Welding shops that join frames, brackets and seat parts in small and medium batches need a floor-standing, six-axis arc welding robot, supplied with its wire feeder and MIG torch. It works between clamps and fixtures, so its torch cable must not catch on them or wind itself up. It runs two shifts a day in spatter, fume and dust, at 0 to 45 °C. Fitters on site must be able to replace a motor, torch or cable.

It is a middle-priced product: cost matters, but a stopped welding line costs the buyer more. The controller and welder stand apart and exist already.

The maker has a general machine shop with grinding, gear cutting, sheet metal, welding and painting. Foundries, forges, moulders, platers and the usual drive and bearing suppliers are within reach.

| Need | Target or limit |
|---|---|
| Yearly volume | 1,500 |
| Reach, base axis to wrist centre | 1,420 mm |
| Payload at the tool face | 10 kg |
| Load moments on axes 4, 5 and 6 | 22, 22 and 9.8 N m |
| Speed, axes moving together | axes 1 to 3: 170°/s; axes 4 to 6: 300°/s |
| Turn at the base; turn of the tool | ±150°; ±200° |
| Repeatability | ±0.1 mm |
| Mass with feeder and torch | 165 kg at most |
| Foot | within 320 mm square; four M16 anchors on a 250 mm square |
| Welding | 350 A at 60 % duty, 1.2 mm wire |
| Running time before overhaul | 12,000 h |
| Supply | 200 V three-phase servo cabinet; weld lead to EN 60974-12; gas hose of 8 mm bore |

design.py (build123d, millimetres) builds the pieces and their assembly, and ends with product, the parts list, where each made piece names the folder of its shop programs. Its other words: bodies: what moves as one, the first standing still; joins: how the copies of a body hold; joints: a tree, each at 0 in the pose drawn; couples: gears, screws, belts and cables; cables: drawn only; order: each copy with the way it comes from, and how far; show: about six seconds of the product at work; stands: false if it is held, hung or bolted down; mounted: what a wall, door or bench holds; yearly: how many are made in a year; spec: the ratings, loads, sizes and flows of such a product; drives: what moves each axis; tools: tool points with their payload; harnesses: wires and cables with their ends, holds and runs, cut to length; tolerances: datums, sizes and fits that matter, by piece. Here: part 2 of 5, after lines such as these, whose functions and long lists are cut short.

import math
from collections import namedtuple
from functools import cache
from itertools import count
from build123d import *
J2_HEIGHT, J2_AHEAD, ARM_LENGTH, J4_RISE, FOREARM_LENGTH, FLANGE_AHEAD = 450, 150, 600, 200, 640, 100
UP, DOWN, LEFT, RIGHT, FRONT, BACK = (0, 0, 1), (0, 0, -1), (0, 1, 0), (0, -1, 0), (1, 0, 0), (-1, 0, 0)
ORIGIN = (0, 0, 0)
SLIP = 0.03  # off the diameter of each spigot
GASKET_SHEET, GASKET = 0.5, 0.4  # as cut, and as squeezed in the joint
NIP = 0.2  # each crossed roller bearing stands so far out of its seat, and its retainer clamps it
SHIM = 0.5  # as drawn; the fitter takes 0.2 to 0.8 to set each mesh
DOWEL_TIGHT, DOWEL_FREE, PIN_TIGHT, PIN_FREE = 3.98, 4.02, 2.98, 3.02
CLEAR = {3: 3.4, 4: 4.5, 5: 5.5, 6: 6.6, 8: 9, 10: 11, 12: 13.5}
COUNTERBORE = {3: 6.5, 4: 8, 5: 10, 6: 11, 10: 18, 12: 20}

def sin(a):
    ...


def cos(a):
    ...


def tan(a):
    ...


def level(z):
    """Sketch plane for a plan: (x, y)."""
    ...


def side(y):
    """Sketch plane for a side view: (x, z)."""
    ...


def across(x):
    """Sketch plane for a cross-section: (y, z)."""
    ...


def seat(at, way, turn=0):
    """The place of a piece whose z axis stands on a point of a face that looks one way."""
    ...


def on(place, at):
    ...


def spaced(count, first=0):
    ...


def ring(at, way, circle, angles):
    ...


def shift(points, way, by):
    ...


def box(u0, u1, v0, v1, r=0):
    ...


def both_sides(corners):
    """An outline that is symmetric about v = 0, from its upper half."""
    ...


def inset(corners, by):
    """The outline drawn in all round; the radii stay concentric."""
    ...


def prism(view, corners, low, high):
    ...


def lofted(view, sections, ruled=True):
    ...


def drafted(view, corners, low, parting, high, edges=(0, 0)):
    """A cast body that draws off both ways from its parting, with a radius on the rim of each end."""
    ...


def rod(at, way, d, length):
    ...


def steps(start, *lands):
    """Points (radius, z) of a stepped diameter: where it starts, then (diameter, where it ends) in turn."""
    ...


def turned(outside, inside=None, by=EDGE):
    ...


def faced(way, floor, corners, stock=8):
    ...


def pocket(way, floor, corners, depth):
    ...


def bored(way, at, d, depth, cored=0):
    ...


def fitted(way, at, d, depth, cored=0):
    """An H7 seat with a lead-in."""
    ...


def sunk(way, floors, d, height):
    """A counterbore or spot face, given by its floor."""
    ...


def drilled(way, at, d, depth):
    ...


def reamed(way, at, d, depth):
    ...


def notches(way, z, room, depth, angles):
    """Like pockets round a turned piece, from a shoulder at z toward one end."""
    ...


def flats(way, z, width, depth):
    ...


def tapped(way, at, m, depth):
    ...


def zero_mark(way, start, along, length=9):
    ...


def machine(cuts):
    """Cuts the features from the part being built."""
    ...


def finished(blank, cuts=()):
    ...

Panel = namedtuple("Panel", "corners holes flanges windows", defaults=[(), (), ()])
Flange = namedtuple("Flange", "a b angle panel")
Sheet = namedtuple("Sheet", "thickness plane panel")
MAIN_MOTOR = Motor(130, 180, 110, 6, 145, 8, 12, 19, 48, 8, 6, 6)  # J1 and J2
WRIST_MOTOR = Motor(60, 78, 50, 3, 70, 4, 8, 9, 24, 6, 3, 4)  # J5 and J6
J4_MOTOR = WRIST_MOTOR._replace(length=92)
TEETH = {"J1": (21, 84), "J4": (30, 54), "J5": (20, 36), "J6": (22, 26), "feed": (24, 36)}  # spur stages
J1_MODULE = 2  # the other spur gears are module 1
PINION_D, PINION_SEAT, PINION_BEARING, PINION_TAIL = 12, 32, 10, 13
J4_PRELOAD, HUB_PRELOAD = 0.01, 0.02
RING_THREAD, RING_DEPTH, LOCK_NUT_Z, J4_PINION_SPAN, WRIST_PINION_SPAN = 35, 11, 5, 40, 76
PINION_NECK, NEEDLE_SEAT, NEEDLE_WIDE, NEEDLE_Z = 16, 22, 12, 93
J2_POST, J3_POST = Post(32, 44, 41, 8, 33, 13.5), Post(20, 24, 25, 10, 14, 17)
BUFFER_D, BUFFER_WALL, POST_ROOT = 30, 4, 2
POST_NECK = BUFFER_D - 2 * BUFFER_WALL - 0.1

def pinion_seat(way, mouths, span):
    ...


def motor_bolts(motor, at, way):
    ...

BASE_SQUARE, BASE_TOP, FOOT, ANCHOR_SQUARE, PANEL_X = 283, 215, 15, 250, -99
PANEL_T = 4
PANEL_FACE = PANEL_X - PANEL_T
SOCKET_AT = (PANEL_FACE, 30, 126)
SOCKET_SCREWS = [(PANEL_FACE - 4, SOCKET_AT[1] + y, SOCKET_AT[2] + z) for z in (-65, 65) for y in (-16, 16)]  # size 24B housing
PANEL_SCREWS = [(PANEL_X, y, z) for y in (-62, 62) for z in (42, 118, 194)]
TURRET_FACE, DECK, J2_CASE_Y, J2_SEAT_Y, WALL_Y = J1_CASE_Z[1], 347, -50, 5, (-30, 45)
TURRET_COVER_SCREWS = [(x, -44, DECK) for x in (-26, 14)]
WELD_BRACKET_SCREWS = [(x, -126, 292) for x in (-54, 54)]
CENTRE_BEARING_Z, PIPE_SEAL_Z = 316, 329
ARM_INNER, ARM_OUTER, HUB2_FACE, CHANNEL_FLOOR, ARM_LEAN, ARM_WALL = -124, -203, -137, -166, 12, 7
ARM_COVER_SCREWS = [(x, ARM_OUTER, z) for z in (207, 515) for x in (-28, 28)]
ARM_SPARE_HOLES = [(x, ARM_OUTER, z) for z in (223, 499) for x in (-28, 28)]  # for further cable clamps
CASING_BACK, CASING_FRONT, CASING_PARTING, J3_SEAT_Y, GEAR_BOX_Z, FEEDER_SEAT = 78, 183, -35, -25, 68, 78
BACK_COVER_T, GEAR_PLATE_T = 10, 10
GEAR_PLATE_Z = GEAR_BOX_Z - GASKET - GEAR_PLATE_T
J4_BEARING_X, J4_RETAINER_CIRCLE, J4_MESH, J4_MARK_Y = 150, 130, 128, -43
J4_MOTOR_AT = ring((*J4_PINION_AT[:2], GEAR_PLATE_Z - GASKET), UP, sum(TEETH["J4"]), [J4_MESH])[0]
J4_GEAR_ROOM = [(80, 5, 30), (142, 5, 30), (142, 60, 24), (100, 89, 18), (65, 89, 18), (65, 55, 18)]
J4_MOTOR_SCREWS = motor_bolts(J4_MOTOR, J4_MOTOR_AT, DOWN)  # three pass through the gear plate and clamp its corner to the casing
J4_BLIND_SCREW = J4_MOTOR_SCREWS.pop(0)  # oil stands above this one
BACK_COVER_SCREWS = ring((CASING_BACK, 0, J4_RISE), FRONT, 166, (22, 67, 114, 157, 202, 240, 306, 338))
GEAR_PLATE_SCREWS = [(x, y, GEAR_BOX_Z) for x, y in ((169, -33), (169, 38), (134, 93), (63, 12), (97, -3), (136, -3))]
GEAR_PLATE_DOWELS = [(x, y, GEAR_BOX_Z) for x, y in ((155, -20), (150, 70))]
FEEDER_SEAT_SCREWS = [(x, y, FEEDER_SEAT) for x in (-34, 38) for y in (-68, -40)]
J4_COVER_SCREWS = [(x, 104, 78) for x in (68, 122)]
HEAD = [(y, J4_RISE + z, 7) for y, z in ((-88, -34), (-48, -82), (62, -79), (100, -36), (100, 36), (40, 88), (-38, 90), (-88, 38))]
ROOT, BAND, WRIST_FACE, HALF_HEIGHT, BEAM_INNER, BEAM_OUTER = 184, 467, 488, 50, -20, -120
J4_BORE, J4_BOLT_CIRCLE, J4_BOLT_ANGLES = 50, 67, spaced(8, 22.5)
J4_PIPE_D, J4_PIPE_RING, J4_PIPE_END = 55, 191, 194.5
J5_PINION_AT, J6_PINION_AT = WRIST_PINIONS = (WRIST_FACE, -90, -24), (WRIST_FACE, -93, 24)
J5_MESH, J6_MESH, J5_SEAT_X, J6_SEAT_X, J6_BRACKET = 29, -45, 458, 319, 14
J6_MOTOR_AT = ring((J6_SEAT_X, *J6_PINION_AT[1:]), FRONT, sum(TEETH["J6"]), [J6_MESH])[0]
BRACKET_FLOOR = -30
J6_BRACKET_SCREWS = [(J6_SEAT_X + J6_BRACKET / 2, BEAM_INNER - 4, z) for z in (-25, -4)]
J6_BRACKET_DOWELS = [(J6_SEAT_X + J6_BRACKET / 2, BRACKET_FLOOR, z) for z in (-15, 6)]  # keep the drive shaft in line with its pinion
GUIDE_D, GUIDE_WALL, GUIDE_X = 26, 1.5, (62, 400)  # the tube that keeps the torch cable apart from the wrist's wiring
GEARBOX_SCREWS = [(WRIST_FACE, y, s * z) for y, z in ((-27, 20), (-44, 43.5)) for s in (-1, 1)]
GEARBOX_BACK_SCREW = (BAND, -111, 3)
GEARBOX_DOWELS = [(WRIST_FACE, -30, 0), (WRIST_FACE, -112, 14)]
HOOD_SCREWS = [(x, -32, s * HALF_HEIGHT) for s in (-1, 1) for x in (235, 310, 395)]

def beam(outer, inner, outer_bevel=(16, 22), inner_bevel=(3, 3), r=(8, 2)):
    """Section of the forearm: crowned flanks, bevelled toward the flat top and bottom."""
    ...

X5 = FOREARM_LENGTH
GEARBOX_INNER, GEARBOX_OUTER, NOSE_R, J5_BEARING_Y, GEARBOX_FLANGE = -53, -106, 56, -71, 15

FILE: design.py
J5_RETAINER_CIRCLE = 75
J5_RETAINER_SCREWS = ring((X5, J5_BEARING_Y, 0), RIGHT, J5_RETAINER_CIRCLE, spaced(8, 22.5))
WRIST_COVER_SCREWS = [(X5 + x, GEARBOX_OUTER, s * z) for x, z in ((46, 19), (22, 44), (-24, 44), (-41, 40)) for s in (-1, 1)]
WRIST_COVER_PLAN = both_sides([(X5 + NOSE_R + 1, 24, 46), (X5 + 31, HALF_HEIGHT, 36), (X5 - 42, HALF_HEIGHT, 8), (X5 - 67, 25, 8)])
GEARBOX_CUTS = [
    faced(BACK, across(WRIST_FACE), box(-122, -18, -52, 52), 6),
    *pinion_seat(BACK, WRIST_PINIONS, WRIST_PINION_SPAN),
    fitted(BACK, shift(WRIST_PINIONS, FRONT, WRIST_PINION_SPAN), 24, 6, PINION_NECK + 3),  # seats of the pinions' seals
    fitted(BACK, shift(WRIST_PINIONS, FRONT, WRIST_PINION_SPAN + 6), NEEDLE_SEAT - 0.03, NEEDLE_Z + NEEDLE_WIDE - WRIST_PINION_SPAN - 6),
    bored(BACK, shift(WRIST_PINIONS, FRONT, NEEDLE_Z + NEEDLE_WIDE), PINION_NECK + 3, 25),
    reamed(BACK, GEARBOX_DOWELS, DOWEL_FREE, 7),
    tapped(BACK, [(WRIST_FACE, *GEARBOX_BACK_SCREW[1:])], 5, 12),
    drilled(BACK, GEARBOX_SCREWS, CLEAR[5], GEARBOX_FLANGE + 1),
    pocket(RIGHT, side(GEARBOX_OUTER), both_sides([(X5 + 70, 66, 11), (X5 - 27, 66, 11), (X5 - 68, 25, 10)]), 22),
    bored(RIGHT, [(X5, GEARBOX_OUTER, 0)], 90, J5_BEARING_Y + NIP - GEARBOX_OUTER, 50),
    fitted(RIGHT, [(X5, J5_BEARING_Y + NIP, 0)], 66, 8 - NIP, 50),
    bored(RIGHT, [(X5, J5_BEARING_Y + 8, 0)], 61, 4, 50),
    tapped(RIGHT, shift(J5_RETAINER_SCREWS, LEFT, NIP), 3, 6),
    tapped(RIGHT, WRIST_COVER_SCREWS, 4, 11),
    pocket(LEFT, side(GEARBOX_INNER), box(X5 - 70, X5 + 70, -64, 64, 11), 6),
    fitted(LEFT, [(X5, GEARBOX_INNER, 0)], 70, 8, 50),
    sunk(FRONT, shift(GEARBOX_SCREWS, FRONT, GEARBOX_FLANGE), 14, 22),
    zero_mark(UP, (X5, GEARBOX_INNER, HALF_HEIGHT), RIGHT),  # J5
]


@cache
def gearbox_skin():
    neck = [(WRIST_FACE + 12, beam(BEAM_OUTER, -34, inner_bevel=(46, 40), r=(8, 6))), (530, beam(BEAM_OUTER, -58, inner_bevel=(26, 28), r=(8, 6))),
            (570, beam(BEAM_OUTER, -58, inner_bevel=(26, 28), r=(8, 6))), (606, beam(-113, -56, (9, 22), (8, 8), (8, 6)))]
    with BuildPart() as skin:
        add(prism(across, beam(BEAM_OUTER, BEAM_INNER), WRIST_FACE - 6, WRIST_FACE + 20))
        add(drafted(level, box(WRIST_FACE - 4, WRIST_FACE + GEARBOX_FLANGE + 3, -140, 0), -60, 0, 60), mode=Mode.INTERSECT)
        add(lofted(across, neck))
        with BuildPart() as drum:
            add(prism(side, both_sides([(X5 + NOSE_R + 1.5, 0, 0), *WRIST_COVER_PLAN[:2], (X5 - 36, HALF_HEIGHT, 20), (X5 - 56, 22, 20), (X5 - 57, 0, 0)]), -110, -40))
            add(drafted(level, box(500, 720, GEARBOX_OUTER - 4, GEARBOX_INNER + 4), -60, 0, 60), mode=Mode.INTERSECT)
    return skin.part


@cache
def gearbox_room():
    with BuildPart() as room:
        with Locations(seat((X5, 0, 0), LEFT)):
            add(turned(steps(-125, (78, J5_BEARING_Y - 3), (55, -40)), by=2))
    return room.part


def make_wrist_gearbox():
    with BuildPart() as gearbox:
        add(gearbox_skin())
        add(gearbox_room(), mode=Mode.SUBTRACT)
        machine(GEARBOX_CUTS)
    return gearbox.part


CROWN_WAY = (sin(4), -cos(4), 0)
CROWN = seat((X5, -115.5, 0), CROWN_WAY)  # the wrist cover's slanted face
WRIST_COVER_SEATS = shift(WRIST_COVER_SCREWS, RIGHT, 3)
WRIST_SIGHT = (X5, -113.5, 31)
OIL_PLUGS = [(X5 - 28, -115, 0), (X5 + 37, -111.5, 0), (X5 + 22, -112, 30), (X5 + 22, -112, -30)]
WRIST_COVER_CUTS = [
    faced(LEFT, side(GEARBOX_OUTER - GASKET), box(X5 - 70, X5 + 60, -52, 52), 3),
    bored(LEFT, [(X5, GEARBOX_OUTER - GASKET, 0)], 42, 3.5),
    sunk(RIGHT, WRIST_COVER_SEATS, COUNTERBORE[4], 12),
    drilled(RIGHT, WRIST_COVER_SEATS, CLEAR[4], 4),
    sunk(RIGHT, [WRIST_SIGHT], 24, 4),
    tapped(RIGHT, [WRIST_SIGHT], 16, 11),
    sunk(RIGHT, OIL_PLUGS, 11, 4),
    tapped(RIGHT, OIL_PLUGS, 5, 11),
]


@cache
def wrist_cover_skin():
    with BuildPart() as skin:
        add(drafted(side, WRIST_COVER_PLAN, -125, GEARBOX_OUTER + 1.5, GEARBOX_OUTER + 1.5))
        split(bisect_by=Plane(CROWN), keep=Keep.BOTTOM)
        fillet(skin.faces().sort_by(Axis.Y)[0].edges(), 4)
    return skin.part


def make_wrist_cover():
    return finished(wrist_cover_skin(), WRIST_COVER_CUTS)


HOUSING_FACE, HOUSING_INNER, RING_BACK, RING_FACE, MITRE_ROOM, HUB_CIRCLE, J6_CIRCLE = -46, -19, 19, 56, 72, 84, 81
HUB_ANGLES = [s * a for a in (78, 118, 159) for s in (-1, 1)]
HUB_SCREWS = ring((0, HOUSING_FACE + 24, 0), LEFT, HUB_CIRCLE, HUB_ANGLES)
J6_UNIT_SCREWS = ring((RING_FACE, 0, 0), FRONT, J6_CIRCLE, spaced(6, 30))
RIB_PLAN, RIB_Z = [(-26, -22, 0), (RING_BACK + 4, -22, 0), (RING_BACK + 4, -11, 0), (-26, -17.2, 1)], (24, 31)  # two ribs brace the ring
HOUSING_CUTS = [
    faced(RIGHT, side(HOUSING_FACE), box(-54, 62, -52, 52), 6),
    fitted(RIGHT, [(0, HOUSING_FACE, 0)], MITRE_ROOM, 22.5),
    faced(FRONT, across(RING_FACE), box(-48, 52, -52, 52), 6),
    fitted(FRONT, [(RING_FACE, 0, 0)], MITRE_ROOM, 32),
    fitted(FRONT, [(RING_FACE - 32, 0, 0)], 38, 8),
    tapped(FRONT, J6_UNIT_SCREWS, 4, 10),
    sunk(LEFT, HUB_SCREWS, COUNTERBORE[4], 5),
    pocket(LEFT, side(HOUSING_INNER), box(-36, RING_BACK, -RIB_Z[0], RIB_Z[0], 8.5), 8),
    drilled(RIGHT, shift(HUB_SCREWS, RIGHT, 24), CLEAR[4], 25),
    zero_mark(UP, (0, HOUSING_FACE, 49), LEFT),  # J5
]


@cache
def housing_skin():
    plan = [(-60, HOUSING_FACE - 4, 0), (RING_FACE + 4, HOUSING_FACE - 4, 0), (RING_FACE + 4, 60, 0), (RING_BACK, 60, 0), (RING_BACK, HOUSING_INNER, 3), (-60, HOUSING_INNER, 0)]
    with BuildPart() as skin:
        add(drafted(level, plan, -52, 0, 52))
        add(prism(side, [(-50, -50, 50), (70, -50, 0), (70, 50, 0), (-50, 50, 50)], -60, 60), mode=Mode.INTERSECT)
        add(prism(across, [(-60, -49, 0), (49, -49, 49), (49, 49, 49), (-60, 49, 0)], -60, 70), mode=Mode.INTERSECT)
        add(drafted(level, RIB_PLAN, -RIB_Z[1], 0, RIB_Z[1]))
    return skin.part


def make_wrist_housing():
    return finished(housing_skin(), HOUSING_CUTS)


# ---------------------------------------------------------------- milled plates
BACK_COVER_PLAN = inset(HEAD, 0.5)
BACK_COVER_SEATS = shift(BACK_COVER_SCREWS, BACK, 5)
BACK_CLAMP_SCREW = (CASING_BACK - BACK_COVER_T, 62, J4_RISE - 12)
J4_FILLER = (CASING_BACK - BACK_COVER_T, 0, J4_RISE + 62)
BACK_COVER_CUTS = [
    fitted(FRONT, [(CASING_BACK, 0, J4_RISE)], 70, 8),
    bored(FRONT, [(CASING_BACK - 8, 0, J4_RISE)], 58, 3),
    drilled(FRONT, BACK_COVER_SCREWS, CLEAR[5], BACK_COVER_T + 1),
    sunk(BACK, BACK_COVER_SEATS, 9.5, 5),
    tapped(BACK, [BACK_CLAMP_SCREW], 5, 6.5),
    tapped(BACK, [J4_FILLER], 10, BACK_COVER_T + 3),
]
GEAR_PLATE_PLAN = [(53, 2, 6), (88, -10, 9), (141, -10, 9), (141, -44, 6), (180, -44, 6), (180, 44, 8), (141, 102, 8), (53, 102, 6)]
GEAR_PLATE_SEATS = shift(GEAR_PLATE_SCREWS, DOWN, GASKET + GEAR_PLATE_T)
J4_DRAIN, J4_COVER_TAB = (128, 22, GEAR_PLATE_Z), (175.5, 5, GEAR_PLATE_Z)
GEAR_PLATE_CUTS = [
    fitted(DOWN, shift([J4_MOTOR_AT], UP, GASKET), J4_MOTOR.pilot, GEAR_PLATE_T + 1),
    tapped(DOWN, shift([J4_BLIND_SCREW], UP, GASKET) + [J4_COVER_TAB], 4, 7),
    drilled(DOWN, shift(J4_MOTOR_SCREWS, UP, GASKET), CLEAR[4], GEAR_PLATE_T + 1),
    tapped(DOWN, [J4_DRAIN], 10, GEAR_PLATE_T + 3),
    drilled(DOWN, GEAR_PLATE_SEATS, CLEAR[5], GEAR_PLATE_T + 1),
    reamed(DOWN, shift(GEAR_PLATE_DOWELS, DOWN, GASKET + GEAR_PLATE_T), DOWEL_FREE, GEAR_PLATE_T + 1),
]
J6_BRACKET_PLAN = [(BRACKET_FLOOR, -31, 1), (BRACKET_FLOOR, 12, 1), (-44, 12, 7), (-44, 38, 5), (-78, 41, 20), (-110, 41, 16), (-110, -31, 16)]
J6_MOTOR_SCREWS = shift(motor_bolts(WRIST_MOTOR, J6_MOTOR_AT, FRONT), FRONT, 9)
J6_MOTOR_SCREWS.pop(1)  # the shaft's bearing takes this corner
SHAFT_BEARING_AT = (J6_SEAT_X + J6_BRACKET, *J6_PINION_AT[1:])
# A grease-filled case closes the J6 spur gears. Its own x runs from the drive shaft to the motor
J6_CASE, J6_CASE_T, J6_CASE_ROOM = seat(SHAFT_BEARING_AT, FRONT, J6_MESH), 18, 11.5
J6_CASE_PLAN = [(*on(J6_CASE, (u, v, 0))[1:], r) for u, v, r in both_sides([(-17, 10, 16), (7, 24, 8), (33, 24, 8), (49, 8, 8)])]
J6_CASE_SCREWS = [on(J6_CASE, (u, v, 0)) for u, v in ((9, -18.5), (9, 18.5), (43, 0))]
J6_CASE_PINS = [on(J6_CASE, (28, v, 0)) for v in (-18.5, 18.5)]
J6_GREASE_PORTS = [on(J6_CASE, (14, v, J6_CASE_T)) for v in (-10, 10)]
J6_CASE_CUTS = [
    fitted(FRONT, shift([SHAFT_BEARING_AT], FRONT, J6_CASE_T), 18, 3.5),
    drilled(FRONT, shift([SHAFT_BEARING_AT], FRONT, J6_CASE_T - 3.5), 14, 3),
    sunk(FRONT, shift(J6_CASE_SCREWS, FRONT, 14), COUNTERBORE[3], 4),
    drilled(FRONT, shift(J6_CASE_SCREWS, FRONT, 14), CLEAR[3], 15),
    tapped(FRONT, J6_GREASE_PORTS, 5, 9),
    bored(BACK, shift(J6_GREASE_PORTS, BACK, J6_CASE_T), 8, J6_CASE_ROOM),
    bored(BACK, [SHAFT_BEARING_AT], 29.5, J6_CASE_ROOM),
    bored(BACK, shift([SHAFT_BEARING_AT], FRONT, J6_CASE_ROOM), 20, 2),  # the gear's hub floats here with the drive shaft
    bored(BACK, shift([J6_MOTOR_AT], FRONT, J6_BRACKET), 26, J6_CASE_ROOM),
    bored(BACK, shift([J6_MOTOR_AT], FRONT, J6_BRACKET + J6_CASE_ROOM), 14, 4),
    reamed(BACK, J6_CASE_PINS, PIN_FREE, 5),
]
J6_BRACKET_CUTS = [
    bored(FRONT, shift([J6_MOTOR_AT], FRONT, J6_BRACKET), 25, J6_BRACKET + 1),
    tapped(FRONT, J6_CASE_SCREWS, 3, 7),
    reamed(FRONT, J6_CASE_PINS, PIN_TIGHT, 4),
    fitted(FRONT, [SHAFT_BEARING_AT], 19, 6),
    bored(FRONT, shift([SHAFT_BEARING_AT], BACK, 6), 15, 1),
    sunk(FRONT, J6_MOTOR_SCREWS, COUNTERBORE[4], 5),
    drilled(FRONT, J6_MOTOR_SCREWS, CLEAR[4], 10),
    fitted(BACK, [J6_MOTOR_AT], WRIST_MOTOR.pilot, 3.5, 23),
    tapped(LEFT, shift(J6_BRACKET_SCREWS, RIGHT, 6), 5, 11),
    reamed(LEFT, J6_BRACKET_DOWELS, 5.02, 7),
]


def make_back_cover():
    return finished(prism(across, BACK_COVER_PLAN, CASING_BACK - BACK_COVER_T, CASING_BACK), BACK_COVER_CUTS)


def make_gear_plate():
    return finished(prism(level, GEAR_PLATE_PLAN, GEAR_PLATE_Z, GEAR_PLATE_Z + GEAR_PLATE_T), GEAR_PLATE_CUTS)


def make_j6_motor_bracket():
    return finished(prism(across, J6_BRACKET_PLAN, J6_SEAT_X, J6_SEAT_X + J6_BRACKET), J6_BRACKET_CUTS)

def make_j6_gear_case():
    return finished(prism(across, J6_CASE_PLAN, SHAFT_BEARING_AT[0], SHAFT_BEARING_AT[0] + J6_CASE_T), J6_CASE_CUTS)


# ---------------------------------------------------------------- turned pieces
# z runs along the piece's axis, from that axis' own zero. Threads: (male, diameter, from, to), all of 1.5 pitch.
Turned = namedtuple("Turned", "outside inside cuts threads", defaults=[None, (), ()])
FINE = 1.5
PIPE_CIRCLE, SUN_CIRCLE, J5_RING_CIRCLE, J6_RING_CIRCLE, MITRE_CIRCLE, TOOL_CIRCLE, MOUNT_CIRCLE = 82, 100, 42.5, 30, 44, 48, 52


def holes(z, circle, angles):
    return ring((0, 0, z), UP, circle, angles)


def o_ring_groove(d, z):
    """Lands of a spigot from z on: a groove for a cord of 2, squeezed by a fifth."""
    return (d - SLIP, z), (d - 3.2, z + 2.8)


def led_in(lands, d, z, by):
    """The lands with a cone of 20 degrees at that end of the diameter d, over which a lip seal slides on."""
    k = lands.index((d / 2, z))
    way = 1 if k % 2 == 0 else -1
    return lands[:k] + [(d / 2 - by, z), (d / 2, z + way * round(by / tan(20), 1))][::way] + lands[k + 1:]


def sleeve(d, bore, length):
    return Turned(steps(0, (d, length)), steps(0, (bore, length)))


def stop_post(post):
    """The neck flares into the collar of its spigot; z = 0 is the face of the casting."""
    return Turned([*steps(-post.depth, (post.spigot - SLIP, 0.2)), (POST_NECK / 2 + 1, 0.2), *steps(POST_ROOT, (POST_NECK, post.height))],
                  steps(-post.depth, (post.screw + 0.5, post.screw_seat), (post.head_room, post.height)))


def key_seat(shaft, key, z):
    """Seat for a DIN 6885 A key, 10 long."""
    return pocket(FRONT, across(shaft / 2 - 0.6 * key), box(-key / 2, key / 2, z - 5, z + 5, key / 2), 0.6 * key)


def lathe_piece(spec):
    return finished(turned(spec.outside, spec.inside), spec.cuts)


def keyed_piece(spec, bore):
    """A turned piece with a keyway 3 wide through its bore."""
    with BuildPart() as piece:
        add(lathe_piece(spec))
        add(keyed(bore, 3, spec.outside[0][1], spec.outside[-1][1]), mode=Mode.SUBTRACT)
    return piece.part


J6_GEAR_X, DRIVE_KEYS, RING_KEY = J6_SEAT_X + 26, (J6_SEAT_X + 20.5, 468), 22
# The cross shaft runs in two 30202 taper roller bearings, back to back on a rib in the J5 hub; its end screw draws their cones onto the ground spacer.
Taper = namedtuple("Taper", "bore d wide cone cup")
TAPER, CONE_BACKS = Taper(15, 35, 11.75, 11, 10), (45, 75)
HUB_RIB = (CONE_BACKS[0] + TAPER.wide, CONE_BACKS[1] - TAPER.wide)
# The mitre pinion is pressed on, which carries the peak torque without play; a DIN 6885 key backs the fit up.
MITRE_BORE, MITRE_TIGHT, MITRE_KEY, MITRE_KEY_Z, MITRE_HUB = 14, 0.03, 5, 38, 25
# Each wrist ring gear is screwed down on a face of its shaft, and two of the places in its circle take hardened pins. The J5 gear sits on the hub shim,
# and the fitter picks the shim under its rim to nip the crossed roller's inner ring by 0.01.
# A ground pilot centres each gear. The pins stand in radial slots of the gear and only clock it; slots and pin holes lie within 0.01 of a line through the pilot.
RING_PINS, PIN_SLOT, PIN_POSITION, HUB_FACE, HUB_PILOT = (0, 180), 3.6, 0.02, 75, 50 - SLIP
J5_RING_SCREWS, J6_RING_SCREWS = ([a for a in spaced(n) if a not in RING_PINS] for n in (16, 10))
# Seal tracks are hardened and ground. Each shaft: the track's diameter, its middle, and the seats and spigots that are ground with it
SEAL_TRACKS = {"Cable pipe": (60, 331, [65 - SLIP]), "J4 pipe": (J4_PIPE_D, 76, [J4_PIPE_D - SLIP]), "J4 shaft": (90, 175, [80, 79.93]),
               "J5 hub": (56, 57, [50, HUB_PILOT, TAPER.d, MITRE_ROOM - SLIP]), "Tool flange": (56, 82, [50, 63 - SLIP])}
CROSS_SEATS = (MITRE_BORE + MITRE_TIGHT, TAPER.bore, 16 - SLIP)  # ground
CABLE_PIPE = Turned(led_in(steps(207, (94, 211), *o_ring_groove(65, 213.5), (65 - SLIP, 218.5), (60, 352)), 60, 352, 2), steps(207, (53, 352)),
                    [drilled(DOWN, holes(207, PIPE_CIRCLE, spaced(4, 45)), CLEAR[4], 5)])
J2_STOP_POST, J3_STOP_POST = stop_post(J2_POST), stop_post(J3_POST)
J4_SHAFT = Turned(led_in(steps(144.1, (80, 166), (90, ROOT), (79.93, 186.8)), 90, 166, 2), steps(144.1, (J4_PIPE_D + 1, 186.8)),
                  [drilled(UP, holes(186.8, J4_BOLT_CIRCLE, J4_BOLT_ANGLES), CLEAR[6], 43)])
J4_RETAINER = Turned(steps(144, (146, J4_BEARING_X)), steps(144, (108, J4_BEARING_X)), [drilled(UP, holes(J4_BEARING_X, J4_RETAINER_CIRCLE, spaced(8, 22.5)), CLEAR[5], 6.5)])
# The pipe lines the cable bore in one piece from the back seal to an O-ring in the forearm, so that no joint of the oil room opens into it.
J4_PIPE = Turned(led_in(steps(66, (J4_PIPE_D, 120), (82, 126), (J4_PIPE_D - SLIP, 136)), J4_PIPE_D, 66, 1.5)
                 + steps(138, (J4_PIPE_D - 0.2, J4_PIPE_RING - 1.1), (J4_PIPE_D - 2.4, J4_PIPE_RING + 1.1), (J4_PIPE_D - 0.2, J4_PIPE_END)), steps(66, (J4_BORE, J4_PIPE_END)),
                 [drilled(UP, holes(126, J4_BOLT_CIRCLE, J4_BOLT_ANGLES), CLEAR[6], 6.5)])
J4_SPACER, WRIST_SPACER = (span - SHIM - RING_DEPTH - 2 * PINION_BEARING for span in (J4_PINION_SPAN, WRIST_PINION_SPAN))
J4_INNER_SPACER, WRIST_INNER_SPACER = (sleeve(17, PINION_D + 0.2, length) for length in (J4_SPACER - J4_PRELOAD, WRIST_SPACER))
J4_OUTER_SPACER, WRIST_OUTER_SPACER = (sleeve(PINION_SEAT - 0.1, 26, length) for length in (J4_SPACER, WRIST_SPACER))
CLAMP_RING = Turned(steps(0.5, (RING_THREAD, 7), (PINION_SEAT - 0.4, RING_DEPTH)), steps(0.5, (RING_KEY + 0.5, 8), (27, RING_DEPTH)), (), [(True, RING_THREAD, 7, 0.5)])
HUB_INNER_SPACER = sleeve(20, TAPER.bore + 0.1, CONE_BACKS[1] - CONE_BACKS[0] - 2 * TAPER.cone - HUB_PRELOAD)
DRIVE_END_ROOM = 0.7  # between the J6 drive shaft and its pinion, which moves with its shim
DRIVE_SHAFT_END = WRIST_FACE - PINION_TAIL - DRIVE_END_ROOM
DRIVE_SHAFT = Turned(led_in(steps(SHAFT_BEARING_AT[0] - 6.7, (8.01, SHAFT_BEARING_AT[0]), (10, J6_GEAR_X), (12, 447), (10, DRIVE_SHAFT_END)), 12, 447, 0.7), None,
                     [key_seat(10, 3, z) for z in DRIVE_KEYS])
J5_HUB = Turned(led_in(steps(39, (44, 42), (MITRE_ROOM - SLIP, 46), (96, 52), (56, 63), (50, -J5_BEARING_Y), (HUB_PILOT, HUB_FACE)), 56, 63, 1.2),
                steps(39, (37, 44), (TAPER.d, HUB_RIB[0]), (29, HUB_RIB[1]), (TAPER.d, HUB_FACE)),
                [tapped(UP, holes(HUB_FACE, J5_RING_CIRCLE, J5_RING_SCREWS), 3, 8), reamed(UP, holes(HUB_FACE, J5_RING_CIRCLE, RING_PINS), PIN_TIGHT, 5),
                 tapped(UP, holes(52, HUB_CIRCLE, HUB_ANGLES), 4, 8)])
J5_RETAINER = Turned(steps(71, (83, 74)), steps(71, (61, 74)), [drilled(UP, holes(74, J5_RETAINER_CIRCLE, spaced(8, 22.5)), CLEAR[3], 3.5)])
CROSS_SHAFT = Turned(steps(31, (CROSS_SEATS[0], CONE_BACKS[0] - 0.1), (CROSS_SEATS[1], CONE_BACKS[1] + SHIM), (20, 95), (40, 101), (CROSS_SEATS[2], 104)), None,
                     [tapped(UP, holes(101, J6_RING_CIRCLE, J6_RING_SCREWS), 4, 8), reamed(UP, holes(101, J6_RING_CIRCLE, RING_PINS), PIN_TIGHT, 6.5),
                      tapped(DOWN, [(0, 0, 31)], 5, 11), key_seat(MITRE_BORE, MITRE_KEY, MITRE_KEY_Z)._replace(depth=3.5)])
WRIST_RING = Turned(steps(18, (38.08, 24), (41, 28.5), (37.7, 44)), [(18, 18), (16.5, 21), (16.5, 44)])  # its collar keeps it captive; its nose holds back the mitre gears' grease
J6_HOUSING = Turned(steps(52, (MITRE_ROOM - SLIP, RING_FACE), (92, 76)), steps(52, (60, 60), (66, 76)), [drilled(UP, holes(76, J6_CIRCLE, spaced(6, 30)), CLEAR[4], 20.5)])
J6_SEAL_CAP = Turned(steps(68, (66 - SLIP, 76 + NIP), (92, 88)), steps(68, (60, 80), (70, 88)),
                     [*notches(UP, 83, box(J6_CIRCLE / 2 - 3.8, 52, -3.9, 3.9, 3.8), 5, spaced(6, 30)), drilled(UP, holes(83, J6_CIRCLE, spaced(6, 30)), CLEAR[4], 7.5), zero_mark(UP, (37, 0, 88), FRONT)])
# One dowel clocks the insulator on the flange and another the mount on the insulator, so that neither bridges it
FLANGE_DOWEL, MOUNT_DOWEL = holes(FLANGE_AHEAD, TOOL_CIRCLE, [22.5]), holes(114, TOOL_CIRCLE, [202.5])
TOOL_FLANGE = Turned(led_in(steps(54.1, (50, 68), (56, 90), (63 - SLIP, FLANGE_AHEAD)), 56, 68, 1.2), steps(54.1, (38, FLANGE_AHEAD)),
                     [tapped(UP, holes(FLANGE_AHEAD, TOOL_CIRCLE, spaced(8)), 4, 8), reamed(UP, FLANGE_DOWEL, DOWEL_TIGHT, 6),
                      tapped(DOWN, holes(54.1, MITRE_CIRCLE, spaced(8)), 3, 9), zero_mark(FRONT, (31.5, 0, 90), UP, 5)])
TORCH_INSULATOR = Turned(steps(90, (72, 112), (60 - SLIP, 114)), steps(90, (63, FLANGE_AHEAD), (36, 114)),
                         [sunk(UP, holes(105, TOOL_CIRCLE, spaced(4)), COUNTERBORE[4], 9), drilled(UP, holes(105, TOOL_CIRCLE, spaced(4)), CLEAR[4], 5.5),
                          tapped(UP, holes(114, TOOL_CIRCLE, spaced(4, 45)), 4, 9), reamed(UP, MOUNT_DOWEL, DOWEL_TIGHT, 8),
                          reamed(DOWN, FLANGE_DOWEL, DOWEL_FREE, 7), zero_mark(FRONT, (36, 0, 90), UP)])
# The mount is solid, as the controller senses a collision from the motors' currents. Base, body and holder meet on spigots, each with four screws
# and one dowel; a key clocks the bush in the holder, and a flat the socket in the bush. So the neck points the same way with any spare part.
MOUNT_FLOOR, MOUNT_RING_Z, MOUNT_FACE, BODY_SCREW_Z, HOLDER_SCREW_Z = 130, (133, 142), 207, 151, 227
BODY_DOWEL, HOLDER_DOWEL = (holes(z, MOUNT_CIRCLE, [112.5]) for z in (MOUNT_FLOOR, MOUNT_FACE))
HOLDER_BACK, HOLDER_NOSE, BUSH_D, BUSH_FACE, SOCKET_SHANK, SOCKET_FLAT, TORCH_KEY_Z = 203, 246, 34, 249, 25, 13, 226
MOUNT_BASE = Turned(steps(112.2, (72, MOUNT_RING_Z[0])), steps(112.2, (60, 114), (36, MOUNT_FLOOR), (64, MOUNT_RING_Z[0])),
                    [sunk(UP, holes(118, TOOL_CIRCLE, spaced(4, 45)), COUNTERBORE[4], MOUNT_FLOOR - 118), drilled(UP, holes(118, TOOL_CIRCLE, spaced(4, 45)), CLEAR[4], 4.5),
                     reamed(UP, shift(MOUNT_DOWEL, UP, MOUNT_FLOOR - 114), DOWEL_FREE, 17), tapped(UP, holes(MOUNT_FLOOR, MOUNT_CIRCLE, spaced(4)), 4, 11),
                     reamed(UP, BODY_DOWEL, DOWEL_TIGHT, 7)])
MOUNT_RING = Turned(steps(MOUNT_RING_Z[0], (73, MOUNT_RING_Z[1])), steps(MOUNT_RING_Z[0], (64.2, MOUNT_RING_Z[1])))
MOUNT_BODY = Turned(steps(MOUNT_FLOOR + 0.2, (64 - SLIP, MOUNT_RING_Z[1]), (72, MOUNT_FACE)), steps(MOUNT_FLOOR + 0.2, (40, MOUNT_FACE)),
                    [sunk(UP, holes(BODY_SCREW_Z, MOUNT_CIRCLE, spaced(4)), COUNTERBORE[4], MOUNT_FACE - BODY_SCREW_Z), tapped(UP, holes(MOUNT_FACE, MOUNT_CIRCLE, spaced(4, 45)), 4, 12),
                     reamed(UP, HOLDER_DOWEL, DOWEL_TIGHT, 7), drilled(DOWN, holes(MOUNT_FLOOR, MOUNT_CIRCLE, spaced(4)), CLEAR[4], 22), reamed(DOWN, BODY_DOWEL, DOWEL_FREE, 6)])
TORCH_HOLDER = Turned(steps(HOLDER_BACK, (40 - SLIP, MOUNT_FACE), (63, 232), (44, HOLDER_NOSE)), steps(HOLDER_BACK, (BUSH_D, HOLDER_NOSE)),
                      [sunk(UP, holes(HOLDER_SCREW_Z, MOUNT_CIRCLE, spaced(4, 45)), 7.5, 5), drilled(DOWN, holes(MOUNT_FACE, MOUNT_CIRCLE, spaced(4, 45)), CLEAR[4], 21),
                       reamed(DOWN, HOLDER_DOWEL, DOWEL_FREE, 6)], [(True, 44, HOLDER_NOSE, 235)])
TORCH_COLLAR = Turned([(30, 232), (30, 247), (27, 249), (26, 280), (24.5, 282), (24, 298)], steps(232, (44.5, 236), (44, 247), (42.5, 253), (30.5, 298)), (), [(False, 44, 236, 247)])
# The weld current runs through socket, ferrule, swan neck, diffuser and contact tip. The socket's bush and washer, the collar, the nut's cap,
# the neck's sleeve and the nozzle insulator keep it off all outer metal.
SOCKET_BACK, SOCKET_FACE = 192, 306
NECK_KEY = holes(SOCKET_FACE, 17, [90])  # a pin that lets the neck go in at one angle only
SOCKET_BUSH = Turned(steps(HOLDER_BACK + 0.5, (BUSH_D - SLIP, HOLDER_NOSE), (40, BUSH_FACE + 3)), steps(HOLDER_BACK + 0.5, (SOCKET_SHANK, BUSH_FACE + 3)),
                     [pocket(UP, level(BUSH_FACE), box(-SOCKET_FLAT, 27, -27, 27, 5.5), 3), key_seat(BUSH_D, 3, TORCH_KEY_Z)])
SOCKET_WASHER = sleeve(39, SOCKET_SHANK + 0.1, 3)
TORCH_SOCKET = Turned(steps(SOCKET_BACK, (24, HOLDER_BACK - 1), (SOCKET_SHANK - SLIP, BUSH_FACE), (30, 290), (24, SOCKET_FACE)),
                      steps(SOCKET_BACK, (16.5, 194), (16, 206), (14.5, 211), (10, 297), (11, SOCKET_FACE)),
                      [*flats(UP, 280, 27, 11), reamed(UP, NECK_KEY, PIN_TIGHT, 5), pocket(BACK, across(0.02 - SOCKET_FLAT), box(-16, 16, BUSH_FACE - 7, BUSH_FACE + 6, 5.5), 2.5)],
                      [(True, 24, SOCKET_BACK, 200.5), (False, 16, 194, 206), (True, 24, SOCKET_FACE, 294)])
# The union nut draws the neck's ferrule onto the socket's face; an O-ring on the ferrule's spigot keeps the gas in.
NECK_NUT = Turned(steps(293, (27, 314)), steps(293, (24.5, 295), (24, 306.5), (22.5, 311), (18.2, 314)), (), [(False, 24, 295, 306.5)])
NUT_CAP = Turned([*steps(293, (30, 315), (31, 320)), (11, 332)], steps(293, (27.1, 314), (18.2, 332)), flats(UP, 317, 27, 10))
NUT_RING = Turned(steps(299, (33, 315)), steps(299, (30.1, 315)))
NECK_FERRULE = Turned(steps(298, (11 - SLIP, 300), (9.4, 301.4), (11 - SLIP, SOCKET_FACE), (22.3, 311), (17.5, 322)), steps(298, (7, 311), (14.1, 322)),
                      [reamed(DOWN, NECK_KEY, PIN_FREE, 3.2)])
NOZZLE_SEAT = Turned(steps(31, (27, 37), (24, 50), (20, 62)), steps(31, (18, 43), (16.1, 62)), (), [(True, 20, 62, 53)])
GAS_DIFFUSER = Turned(steps(38, (10, 45.5), (8, 48), (13, 64), (15, 68), (12, 88)), steps(38, (5, 88)),
                      [tapped(UP, [(0, 0, 88)], 6, 10), drilled(FRONT, [(6, 0, 72)], 2.5, 13), *flats(UP, 78, 10, 10)], [(True, 10, 38, 46)])
GAS_NOZZLE = Turned([(12, 50), (12, 104), (10.5, 105), (9.5, 122)], steps(50, (20.5, 54), (20, 65), (18.5, 100), (15, 122)), (), [(False, 20, 54, 65)])
# Copper tube, sleeve and steel jacket of the neck: diameter, wall, start on the J6 axis, and end beyond the corner.
Tube = namedtuple("Tube", "d wall start end")
SWAN_NECK, NECK_SLEEVE, NECK_JACKET = Tube(14, 3, 311, 48), Tube(16, 1, 322, 48), Tube(18, 1, 326, 43)
NECK_CORNER, NECK_RADIUS, NECK_BEND, NECK_TAP, NECK_TAP_DEPTH = 388, 80, 22, 10, 13
NOZZLE_WAY = (cos(NECK_BEND), 0, -sin(NECK_BEND))
NECK_MOUTH = seat(shift([(NECK_CORNER, 0, 0)], NOZZLE_WAY, SWAN_NECK.end)[0], NOZZLE_WAY)


def make_cable_pipe():
    return lathe_piece(CABLE_PIPE)


def make_stop_post():
    return lathe_piece(J2_STOP_POST)


def make_j3_stop_post():
    return lathe_piece(J3_STOP_POST)


def make_stop_buffer():
    return plain_ring(BUFFER_D - 2 * BUFFER_WALL, BUFFER_D, J2_POST.height - POST_ROOT)


def make_j3_stop_buffer():
    return plain_ring(BUFFER_D - 2 * BUFFER_WALL, BUFFER_D, J3_POST.height - POST_ROOT)


def make_j4_shaft():
    return lathe_piece(J4_SHAFT)


def make_j4_retainer():
    return lathe_piece(J4_RETAINER)


def make_j4_pipe():
    return lathe_piece(J4_PIPE)


def make_j4_inner_spacer():
    return lathe_piece(J4_INNER_SPACER)


def make_j4_outer_spacer():
    return lathe_piece(J4_OUTER_SPACER)


def make_wrist_inner_spacer():
    return lathe_piece(WRIST_INNER_SPACER)


def make_wrist_outer_spacer():
    return lathe_piece(WRIST_OUTER_SPACER)


def make_clamp_ring():
    with BuildPart() as clamp:
        add(lathe_piece(CLAMP_RING))
        add(hex_socket(RING_DEPTH, RING_KEY, RING_DEPTH), mode=Mode.SUBTRACT)
    return clamp.part


def make_hub_inner_spacer():
    return lathe_piece(HUB_INNER_SPACER)


def make_drive_shaft():
    return lathe_piece(DRIVE_SHAFT)


def make_j5_hub():
    return lathe_piece(J5_HUB)


def make_j5_retainer():
    return lathe_piece(J5_RETAINER)


def make_cross_shaft():
    return lathe_piece(CROSS_SHAFT)


def make_wrist_ring():
    return lathe_piece(WRIST_RING)


def make_j6_housing():
    return lathe_piece(J6_HOUSING)


def make_j6_seal_cap():
    return lathe_piece(J6_SEAL_CAP)


def make_tool_flange():
    return lathe_piece(TOOL_FLANGE)


def make_torch_insulator():
    return lathe_piece(TORCH_INSULATOR)


def make_mount_base():
    return lathe_piece(MOUNT_BASE)


def make_mount_ring():
    return lathe_piece(MOUNT_RING)


def make_mount_body():
    return lathe_piece(MOUNT_BODY)


def make_torch_holder():
    return keyed_piece(TORCH_HOLDER, BUSH_D)


def make_torch_socket():
    return lathe_piece(TORCH_SOCKET)


def make_torch_collar():
    return lathe_piece(TORCH_COLLAR)


def make_neck_nut():
    return lathe_piece(NECK_NUT)


def make_neck_ferrule():
    return lathe_piece(NECK_FERRULE)


def make_socket_bush():
    return lathe_piece(SOCKET_BUSH)


def make_socket_washer():
    return lathe_piece(SOCKET_WASHER)


def make_nut_cap():
    return lathe_piece(NUT_CAP)


def make_nut_ring():
    return lathe_piece(NUT_RING)


def make_nozzle_seat():
    return lathe_piece(NOZZLE_SEAT)


def make_gas_diffuser():
    return lathe_piece(GAS_DIFFUSER)


def make_gas_nozzle():
    return lathe_piece(GAS_NOZZLE)


def bent_tube(tube):
    with BuildPart() as neck:
        with BuildLine(Plane.XZ) as path:
            FilletPolyline((tube.start, 0), (NECK_CORNER, 0), (NECK_CORNER + tube.end * cos(NECK_BEND), -tube.end * sin(NECK_BEND)), radius=NECK_RADIUS)
        with BuildSketch(across(tube.start)):
            Circle(tube.d / 2)
            Circle(tube.d / 2 - tube.wall, mode=Mode.SUBTRACT)
        sweep(path=path.line)
    return neck.part


def make_swan_neck():
    return finished(bent_tube(SWAN_NECK), [bored(NOZZLE_WAY, [on(NECK_MOUTH, ORIGIN)], NECK_TAP, NECK_TAP_DEPTH)])


def make_neck_jacket():
    return bent_tube(NECK_JACKET)


def make_guide_tube():
    return plain_ring(GUIDE_D - 2 * GUIDE_WALL, GUIDE_D, GUIDE_X[1] - GUIDE_X[0])


# ---------------------------------------------------------------- spur gears
# z is measured from the motor's flange, from the mouth of the pinion's seat, or from the drive shaft's shoulder. One tooth and the keyway point along +x.
Gear = namedtuple("Gear", "module teeth face blank key")
BACKLASH = 0.06  # modules


def spur(module, teeth, start, face, hub, bore, key):
    return Gear(module, teeth, face, Turned(steps(start, (hub, face[0]), (module * (teeth + 2), face[1])), steps(start, (bore, face[1]))), key)


J1_PINION = spur(J1_MODULE, TEETH["J1"][0], MAIN_MOTOR.collar, (34, 49), 32, MAIN_MOTOR.shaft, MAIN_MOTOR.key)
CENTRE_GEAR = Gear(J1_MODULE, TEETH["J1"][1], (298, 312), Turned(
    steps(298, (J1_MODULE * (TEETH["J1"][1] + 2), 312), (86, CENTRE_BEARING_Z), (80.02, CENTRE_BEARING_Z + 10)), steps(298, (70, CENTRE_BEARING_Z + 10)),
    [sunk(UP, holes(305, SUN_CIRCLE, spaced(6)), COUNTERBORE[5], 7), drilled(UP, holes(305, SUN_CIRCLE, spaced(6)), CLEAR[5], 7.5)]), 0)
J4_MOTOR_GEAR, J5_MOTOR_GEAR, J6_MOTOR_GEAR = (spur(1, TEETH[axis][0], WRIST_MOTOR.collar, (15, 24.5), 16, WRIST_MOTOR.shaft, WRIST_MOTOR.key) for axis in ("J4", "J5", "J6"))
J4_GEAR, J5_GEAR = (spur(1, TEETH[axis][1], -LOCK_NUT_Z, (6, 14), 17, 10, 3) for axis in ("J4", "J5"))
J6_GEAR = spur(1, TEETH["J6"][1], 0, (2, 10.5), 17, 9.98, 3)
COUPLING = Turned(steps(-LOCK_NUT_Z, (18, 26)), [*steps(-LOCK_NUT_Z, (10.03, 23)), (6.8, 26)], [tapped(BACK, [(-9, 0, 8)], 4, 7)])  # its funnel leads shaft and key in


def keyway_top(bore, key):
    return bore / 2 + 0.4 * key + 0.2


def flank(module, teeth, backlash=BACKLASH, shares=(0, 0.45, 1)):
    """Points of an involute flank from root to tip: (radius, half the tooth's angle)."""
    pitch = module * teeth / 2
    base, root, tip = pitch * cos(20), pitch - 1.25 * module, pitch + module
    involute = lambda r: math.tan(math.acos(min(base / r, 1))) - math.acos(min(base / r, 1))
    start = max(base, root)
    radii = [root] * (root < base) + [start + (tip - start) * f for f in shares]
    return [(r, math.degrees((math.pi / 2 - backlash) / teeth + involute(pitch) - involute(r))) for r in radii]


def tooth_outline(module, teeth):
    points = flank(module, teeth)
    polar = lambda r, a: (r * cos(a), r * sin(a))
    with BuildLine() as tooth:
        for way in (-1, 1):
            edge = [polar(r, way * a) for r, a in points]
            ThreePointArc(*edge[-3:])
            if len(edge) > 3:
                Line(*edge[:2])
        (root, foot), (tip, land) = points[0], points[-1]
        ThreePointArc(polar(tip, -land), polar(tip, 0), polar(tip, land))
        ThreePointArc(polar(root, foot), polar(root, 180 / teeth), polar(root, 360 / teeth - foot))
    return Face(Wire([Rot(0, 0, a) * edge for a in spaced(teeth) for edge in tooth.edges()]))


def keyed(bore, key, low, high):
    return prism(level, box(0, keyway_top(bore, key), -key / 2, key / 2), low, high)


def gear_piece(gear):
    outside, inside, tip = gear.blank.outside, gear.blank.inside, gear.module * (gear.teeth / 2 + 1)
    with BuildPart() as wheel:
        extrude(level(gear.face[0]) * tooth_outline(gear.module, gear.teeth), amount=gear.face[1] - gear.face[0], dir=UP)
        add(rod((0, 0, gear.face[0]), UP, 2 * tip - 7 * gear.module, 50), mode=Mode.SUBTRACT)
        add(turned([(r - 2.75 * gear.module * (r == tip), z) for r, z in outside], inside))
        if gear.key:
            add(keyed(2 * inside[0][0], gear.key, outside[0][1], outside[-1][1]), mode=Mode.SUBTRACT)
        machine(gear.blank.cuts)
    return wheel.part


def make_j1_pinion():
    return gear_piece(J1_PINION)


def make_centre_gear():
    return gear_piece(CENTRE_GEAR)


def make_j4_motor_gear():
    return gear_piece(J4_MOTOR_GEAR)


def make_j5_motor_gear():
    return gear_piece(J5_MOTOR_GEAR)


def make_j6_motor_gear():
    return gear_piece(J6_MOTOR_GEAR)


def make_j4_gear():
    return gear_piece(J4_GEAR)


def make_j5_gear():
    return gear_piece(J5_GEAR)


def make_j6_gear():
    return gear_piece(J6_GEAR)


def make_coupling():
    return keyed_piece(COUPLING, 10)


# ---------------------------------------------------------------- sheet metal
# A hole of 4, 5 or 6 is tapped, in sheet as thick as that; thinner sheet takes clinch nuts.
CLINCH = {3: (4.2, 6.3, 1.5), 4: (5.4, 7.9, 2), 5: (6.4, 8.7, 2)}  # hole, body, height
BATTERY_AT, EARTH_AT = (PANEL_FACE, -23, 94), (PANEL_X, 3, 168)
BATTERY_SCREWS = [(PANEL_FACE - 4, BATTERY_AT[1], BATTERY_AT[2] + z) for z in (-35, 35)]
BASE_BRACKET_SCREWS = [(PANEL_FACE, -32, z) for z in (148, 168)]
BASE_CLAMP_SCREW, BOARD_AT, BOARD_HOLES = (-16, -8, 62), (-62, -15, 158), (-17, 17)
CONNECTOR_PANEL = Sheet(PANEL_T, across(PANEL_FACE), Panel(
    box(-70, 70, 32, 204, 6),
    [(y, z, CLEAR[5]) for _, y, z in PANEL_SCREWS] + [(y, z, 4) for _, y, z in SOCKET_SCREWS + BATTERY_SCREWS + [EARTH_AT]] + [(y, z, CLEAR[4]) for _, y, z in BASE_BRACKET_SCREWS],
    windows=[box(y - w, y + w, z - h, z + h, 2) for (_, y, z), w, h in ((SOCKET_AT, 17.5, 54), (BATTERY_AT, 28, 28))]))
BASE_BRACKET = Sheet(2, side(BASE_CLAMP_SCREW[1]), Panel(
    [(PANEL_X + 4, 138, 0), (-40, 138, 10), (-28, 54, 4), (-8, 54, 4), (-12, 178, 10), (PANEL_X + 4, 178, 0)],
    [(BASE_CLAMP_SCREW[0], BASE_CLAMP_SCREW[2], CLINCH[5][0])] + [(BOARD_AT[0] + x, BOARD_AT[2], CLINCH[3][0]) for x in BOARD_HOLES],
    [Flange((PANEL_X + 4, 138), (PANEL_X + 4, 178), 90, Panel([(0, 0, 0), (40, 0, 0), (40, 30, 4), (0, 30, 4)], [(z - 138, -12 - y, CLINCH[4][0]) for _, y, z in BASE_BRACKET_SCREWS]))]))

GUARD_Y = -60
TURRET_CLAMP_SCREW, GUARD_SCREWS = (-52, GUARD_Y + 3, 398), [(x, GUARD_Y - 1.5, 372) for x in (-18, 8)]
TURRET_BRACKET = Sheet(3, side(GUARD_Y + 3), Panel(
    [(-36, DECK + 6, 0), (21, DECK + 6, 0), (21, 384, 4), (-36, 420, 4), (-63, 420, 4), (-63, 384, 4), (-36, 364, 2)],
    [(x, z, CLINCH[5][0]) for x, _, z in GUARD_SCREWS + [TURRET_CLAMP_SCREW]],
    [Flange((21, DECK + 6), (-36, DECK + 6), -90, Panel([(0, 0, 0), (57, 0, 0), (57, 20, 3), (0, 20, 3)], [(21 - x, y - GUARD_Y - 6, CLEAR[6]) for x, y, _ in TURRET_COVER_SCREWS]))]))
GUARD_ROOF = Panel(box(0, 85, 0, 60), flanges=[Flange((0, 4), (0, 60), -90, Panel([(0, 0, 0), (56, 0, 0), (56, 56, 2), (-28, 56, 2), (-4, 4, 0)]))])
GUARD_FACE = [(-26, 358, 2), (23, 358, 0), (23, 425, 0), (-66, 425, 0), (-66, 416, 2), (-44, 416, 4), (-26, 388, 4)]
TURRET_COVER = Sheet(1.5, side(GUARD_Y), Panel(GUARD_FACE, [(x, z, CLEAR[5]) for x, _, z in GUARD_SCREWS], [
    Flange((-66, 425), (19, 425), -25, Panel(box(0, 85, 0, 76), flanges=[Flange((0, 76), (85, 76), -65, GUARD_ROOF)])),
    Flange((23, 421), (23, 358), -90, Panel([(0, 0, 0), (63, 0, 0), (63, 94, 2), (-72, 94, 2), (-72, 34, 2)]))]))

# The bracket carries the weld and gas inputs, and on a shelf a clip for each line that keeps the arm's pull off its terminal.
WELD_SOCKET_AT, GAS_SOCKET_AT, SHELF_X, SHELF_Z = (-100, -196, 275), (-100, -236, 275), (-46, -18), 266
LINE_GRIP = {"weld": 14, "gas": 13.5}  # the rubber lining of each clamp is 0.5 smaller than its line
SHELF_SCREWS = [(sum(SHELF_X) / 2, y + d / 2 + 8, SHELF_Z) for (_, y, _), d in zip((WELD_SOCKET_AT, GAS_SOCKET_AT), LINE_GRIP.values())]
WELD_NECK, WELD_FLATS = 24, 22  # the flats stand in a window and take the twist of locking
SOCKET_WALL = Panel([(0, 0, 0), (34, 0, 0), (34, 24, 10), (22, 44, 10), (22, 118, 6), (-14, 118, 6), (-14, 44, 10), (0, 24, 10)], [(4, -136 - GAS_SOCKET_AT[1], 16.5)],
                    windows=[[(4 + u, -136 - WELD_SOCKET_AT[1] + v, r) for u, v, r in inset(box(-WELD_FLATS / 2, WELD_FLATS / 2, -WELD_NECK / 2, WELD_NECK / 2, 6), -0.2)]])
SHELF = Panel([(0, 0, 0), (28, 0, 0), (28, 112, 4), (0, 112, 4)], [(SHELF_X[1] - x, -136 - y, 5) for x, y, _ in SHELF_SCREWS])
WELD_BRACKET = Sheet(5, side(-126), Panel(
    [(-95, SHELF_Z + 5, 0), (68, SHELF_Z + 5, 4), (68, 305, 4), (-95, 305, 0)], [(x, z, CLEAR[8]) for x, _, z in WELD_BRACKET_SCREWS],
    [Flange((-95, SHELF_Z + 5), (-95, 305), 90, SOCKET_WALL), Flange((SHELF_X[1], SHELF_Z + 5), (SHELF_X[0], SHELF_Z + 5), 90, SHELF)]))

TYPE_PLATE = Sheet(0.5, level(0), Panel(box(-31, 31, -12, 12, 2)))

ARM_TIES = (150, 184, 249, 469)
ARM_COVER = Sheet(2, side(ARM_OUTER), Panel(
    [(-26, 116, 3), (26, 116, 3), (38, 132, 3), (38, 532, 4), (-38, 546, 4), (-38, 132, 3)],
    [(x, z, CLEAR[6]) for x, _, z in ARM_COVER_SCREWS + ARM_SPARE_HOLES] + [(x, z, 4.5) for z in ARM_TIES for x in (-15, 15)]))

J4_COVER_SLOPE = Panel([(0, 0, 0), (128.5, 0, 0), (128.5, 62, 0), (117, 62, 1), (117, 70, 0), (77, 70, 0), (77, 62, 1), (0, 62, 0)],
                       flanges=[Flange((77, 70), (117, 70), -45, Panel([(0, 0, 0), (40, 0, 0), (40, 9.5, 3), (0, 9.5, 3)], [(25 - J4_COVER_TAB[1], J4_COVER_TAB[0] - 170.5, CLEAR[4])]))])
J4_COVER_Z = GEAR_PLATE_Z - 119.5
J4_MOTOR_COVER = Sheet(1.5, level(J4_COVER_Z), Panel(box(56, 116.5, -27, 102.5), flanges=[
    Flange((116.5, 102), (116.5, -26.5), 90, Panel(box(0, 128.5, 0, 64), flanges=[Flange((0, 64), (128.5, 64), -45, J4_COVER_SLOPE)])),
    Flange((56, 102.5), (116, 102.5), 90, Panel([(0, 0, 0), (60, 0, 0), (63, 4, 0), (63, 64, 0), (108, 109, 2), (108, 115, 2), (76, 115, 2), (76, 146, 4), (0, 146, 4)],
                                                [(x - 56, z - J4_COVER_Z - 3, CLEAR[5]) for x, _, z in J4_COVER_SCREWS], windows=[box(12, 54, 6, 24, 3)])),
    Flange((116, -27), (76, -27), 90, Panel([(0, 0, 0), (40, 0, 0), (40, 109, 2), (-48, 109, 1), (-3, 64, 0), (-3, 4, 0)]))]))

WRIST_GASKET = Sheet(GASKET_SHEET, side(GEARBOX_OUTER), Panel(WRIST_COVER_PLAN, [(X5, 0, 90)] + [(x, z, 4.2) for x, _, z in WRIST_COVER_SCREWS]))
GEAR_PLATE_GASKET = Sheet(GASKET_SHEET, level(GEAR_BOX_Z - GASKET), Panel(
    GEAR_PLATE_PLAN, [(x, y, CLEAR[5]) for x, y, _ in GEAR_PLATE_SCREWS] + [(x, y, 4.2) for x, y, _ in GEAR_PLATE_DOWELS + J4_MOTOR_SCREWS], windows=[J4_GEAR_ROOM]))
J4_MOTOR_GASKET = Sheet(GASKET_SHEET, level(0), Panel(box(-30, 30, -30, 30, 5), [(0, 0, J4_MOTOR.pilot + 0.4)] + [(x, y, 4.2) for x, y, _ in motor_bolts(J4_MOTOR, ORIGIN, UP)]))
HUB_SHIM = Sheet(SHIM, level(HUB_FACE), Panel(box(-24.8, 24.8, -24.8, 24.8, 24.8), [(0, 0, TAPER.d)] + [
    (x, y, CLEAR[3]) for x, y, _ in holes(0, J5_RING_CIRCLE, [*RING_PINS, *J5_RING_SCREWS])]))

HOOD_X, HOOD_Y, HOOD_FLAT, HOOD_SETBACK = (186, 410), 45, 20, 1.5 * tan(22.5)
HOOD_LENGTH, HOOD_BEVEL = HOOD_X[1] - HOOD_X[0], HALF_HEIGHT - HOOD_FLAT


def hood_wing(start, end, v):
    slope, lip = HOOD_BEVEL / cos(45) - 2 * HOOD_SETBACK, HOOD_Y - HOOD_BEVEL - HOOD_SETBACK
    top = Panel([(0, 0, 0), (HOOD_LENGTH, 0, 0), (HOOD_LENGTH, lip + 40, 4), (0, lip + 40, 4)], [(abs(x - start), lip - y, CLEAR[4]) for x, y, _ in HOOD_SCREWS[:3]])
    return Flange((start, v), (end, v), 45, Panel(box(0, HOOD_LENGTH, 0, slope), flanges=[Flange((0, slope), (HOOD_LENGTH, slope), 45, top)]))


CABLE_HOOD = Sheet(1.5, side(HOOD_Y + 1.5), Panel(box(*HOOD_X, HOOD_SETBACK - HOOD_FLAT, HOOD_FLAT - HOOD_SETBACK), flanges=[
    hood_wing(*HOOD_X, HOOD_FLAT - HOOD_SETBACK), hood_wing(*HOOD_X[::-1], HOOD_SETBACK - HOOD_FLAT)]))

FEEDER_X, FEEDER_Y, FEEDER_Z, FEEDER_BEVEL, DRIVE_FOOT = (-153, 48), (-64, 84), (94, 276), 14, 110
FEEDER_LENGTH = FEEDER_X[1] - FEEDER_X[0]
DRIVE_SCREWS = [(x, y, DRIVE_FOOT) for x in (-92, -2) for y in (-20, 64)]
# A bush keeps each of these earthed screws off the feeder's case, and its collar lies under the head. z = 0 is the top of the drive's foot.
DRIVE_BUSH, DRIVE_BUSH_HOLE = Turned(steps(-20, (8.6, 0), (14, 2)), steps(-20, (6.4, 2))), 9
FEEDER_COVER_SCREWS, LATCH_AT = [(x, FEEDER_Y[1] + 1.5, 103) for x in (-120, -30)], (-56, FEEDER_Y[0] - 1.5, 149)
FEEDER_PORTS = {"weld": (-4, -85, 95), "gas": (-4, -87, 113), "control": (-124, 56, FEEDER_Z[0] + 2)}
PORT_WINDOW = box(-141, -107, 40, 72, 6)
FEEDER_CLAMP_SCREW = (-56, -68, FEEDER_SEAT + 6)
FEEDER_BRACKET = Sheet(6, level(FEEDER_SEAT), Panel(
    [(-150, -34, 8), (-68, -80, 8), (47, -80, 6), (47, -28, 6), (16, 82, 8), (-150, 82, 8)],
    [(x, y, CLEAR[6]) for x, y, _ in FEEDER_SEAT_SCREWS] + [(x, y, 6) for x, y, _ in DRIVE_SCREWS + [FEEDER_CLAMP_SCREW]], windows=[PORT_WINDOW]))
FEEDER_INSULATOR = Sheet(10, level(FEEDER_SEAT + 6), Panel(box(-104, 10, -32, 76, 6), [(x, y, DRIVE_BUSH_HOLE) for x, y, _ in DRIVE_SCREWS]))


def feeder_end(hole_y, hole_d):
    wide, high = FEEDER_Y[1] - FEEDER_Y[0] - 1, FEEDER_Z[1] - FEEDER_Z[0] - 3.5
    return Panel([(0, 0, 0), (wide, 0, 0), (wide, high - FEEDER_BEVEL, 2), (wide - FEEDER_BEVEL, high, 2), (FEEDER_BEVEL, high, 2), (0, high - FEEDER_BEVEL, 2)],
                 [(hole_y, J4_RISE - FEEDER_Z[0] - 3, hole_d)])


def feeder_flank(start, end, v, screws, m, notch=()):
    slope, top = FEEDER_BEVEL / cos(45) - 2 * HOOD_SETBACK, FEEDER_Z[1] - FEEDER_BEVEL - HOOD_SETBACK
    high = top - FEEDER_Z[0]
    wall = Panel([(0, 0, 0), (FEEDER_LENGTH, 0, 0), (FEEDER_LENGTH, high, 10), *[(abs(x - start), top - z, 2) for x, z in notch], (0, high, 10)], [(abs(x - start), top - z, CLEAR[m]) for x, _, z in screws])
    return Flange((start, v), (end, v), -45, Panel(box(0, FEEDER_LENGTH, 0, slope), flanges=[Flange((0, slope), (FEEDER_LENGTH, slope), -45, wall)]))


CASE_X, CASE_Y = (FEEDER_X[0] + 4, 18), (FEEDER_Y[0] + 0.5, FEEDER_Y[1] - 0.5)
ROOF_Y = (FEEDER_Y[0] + FEEDER_BEVEL + HOOD_SETBACK, FEEDER_Y[1] - FEEDER_BEVEL - HOOD_SETBACK)
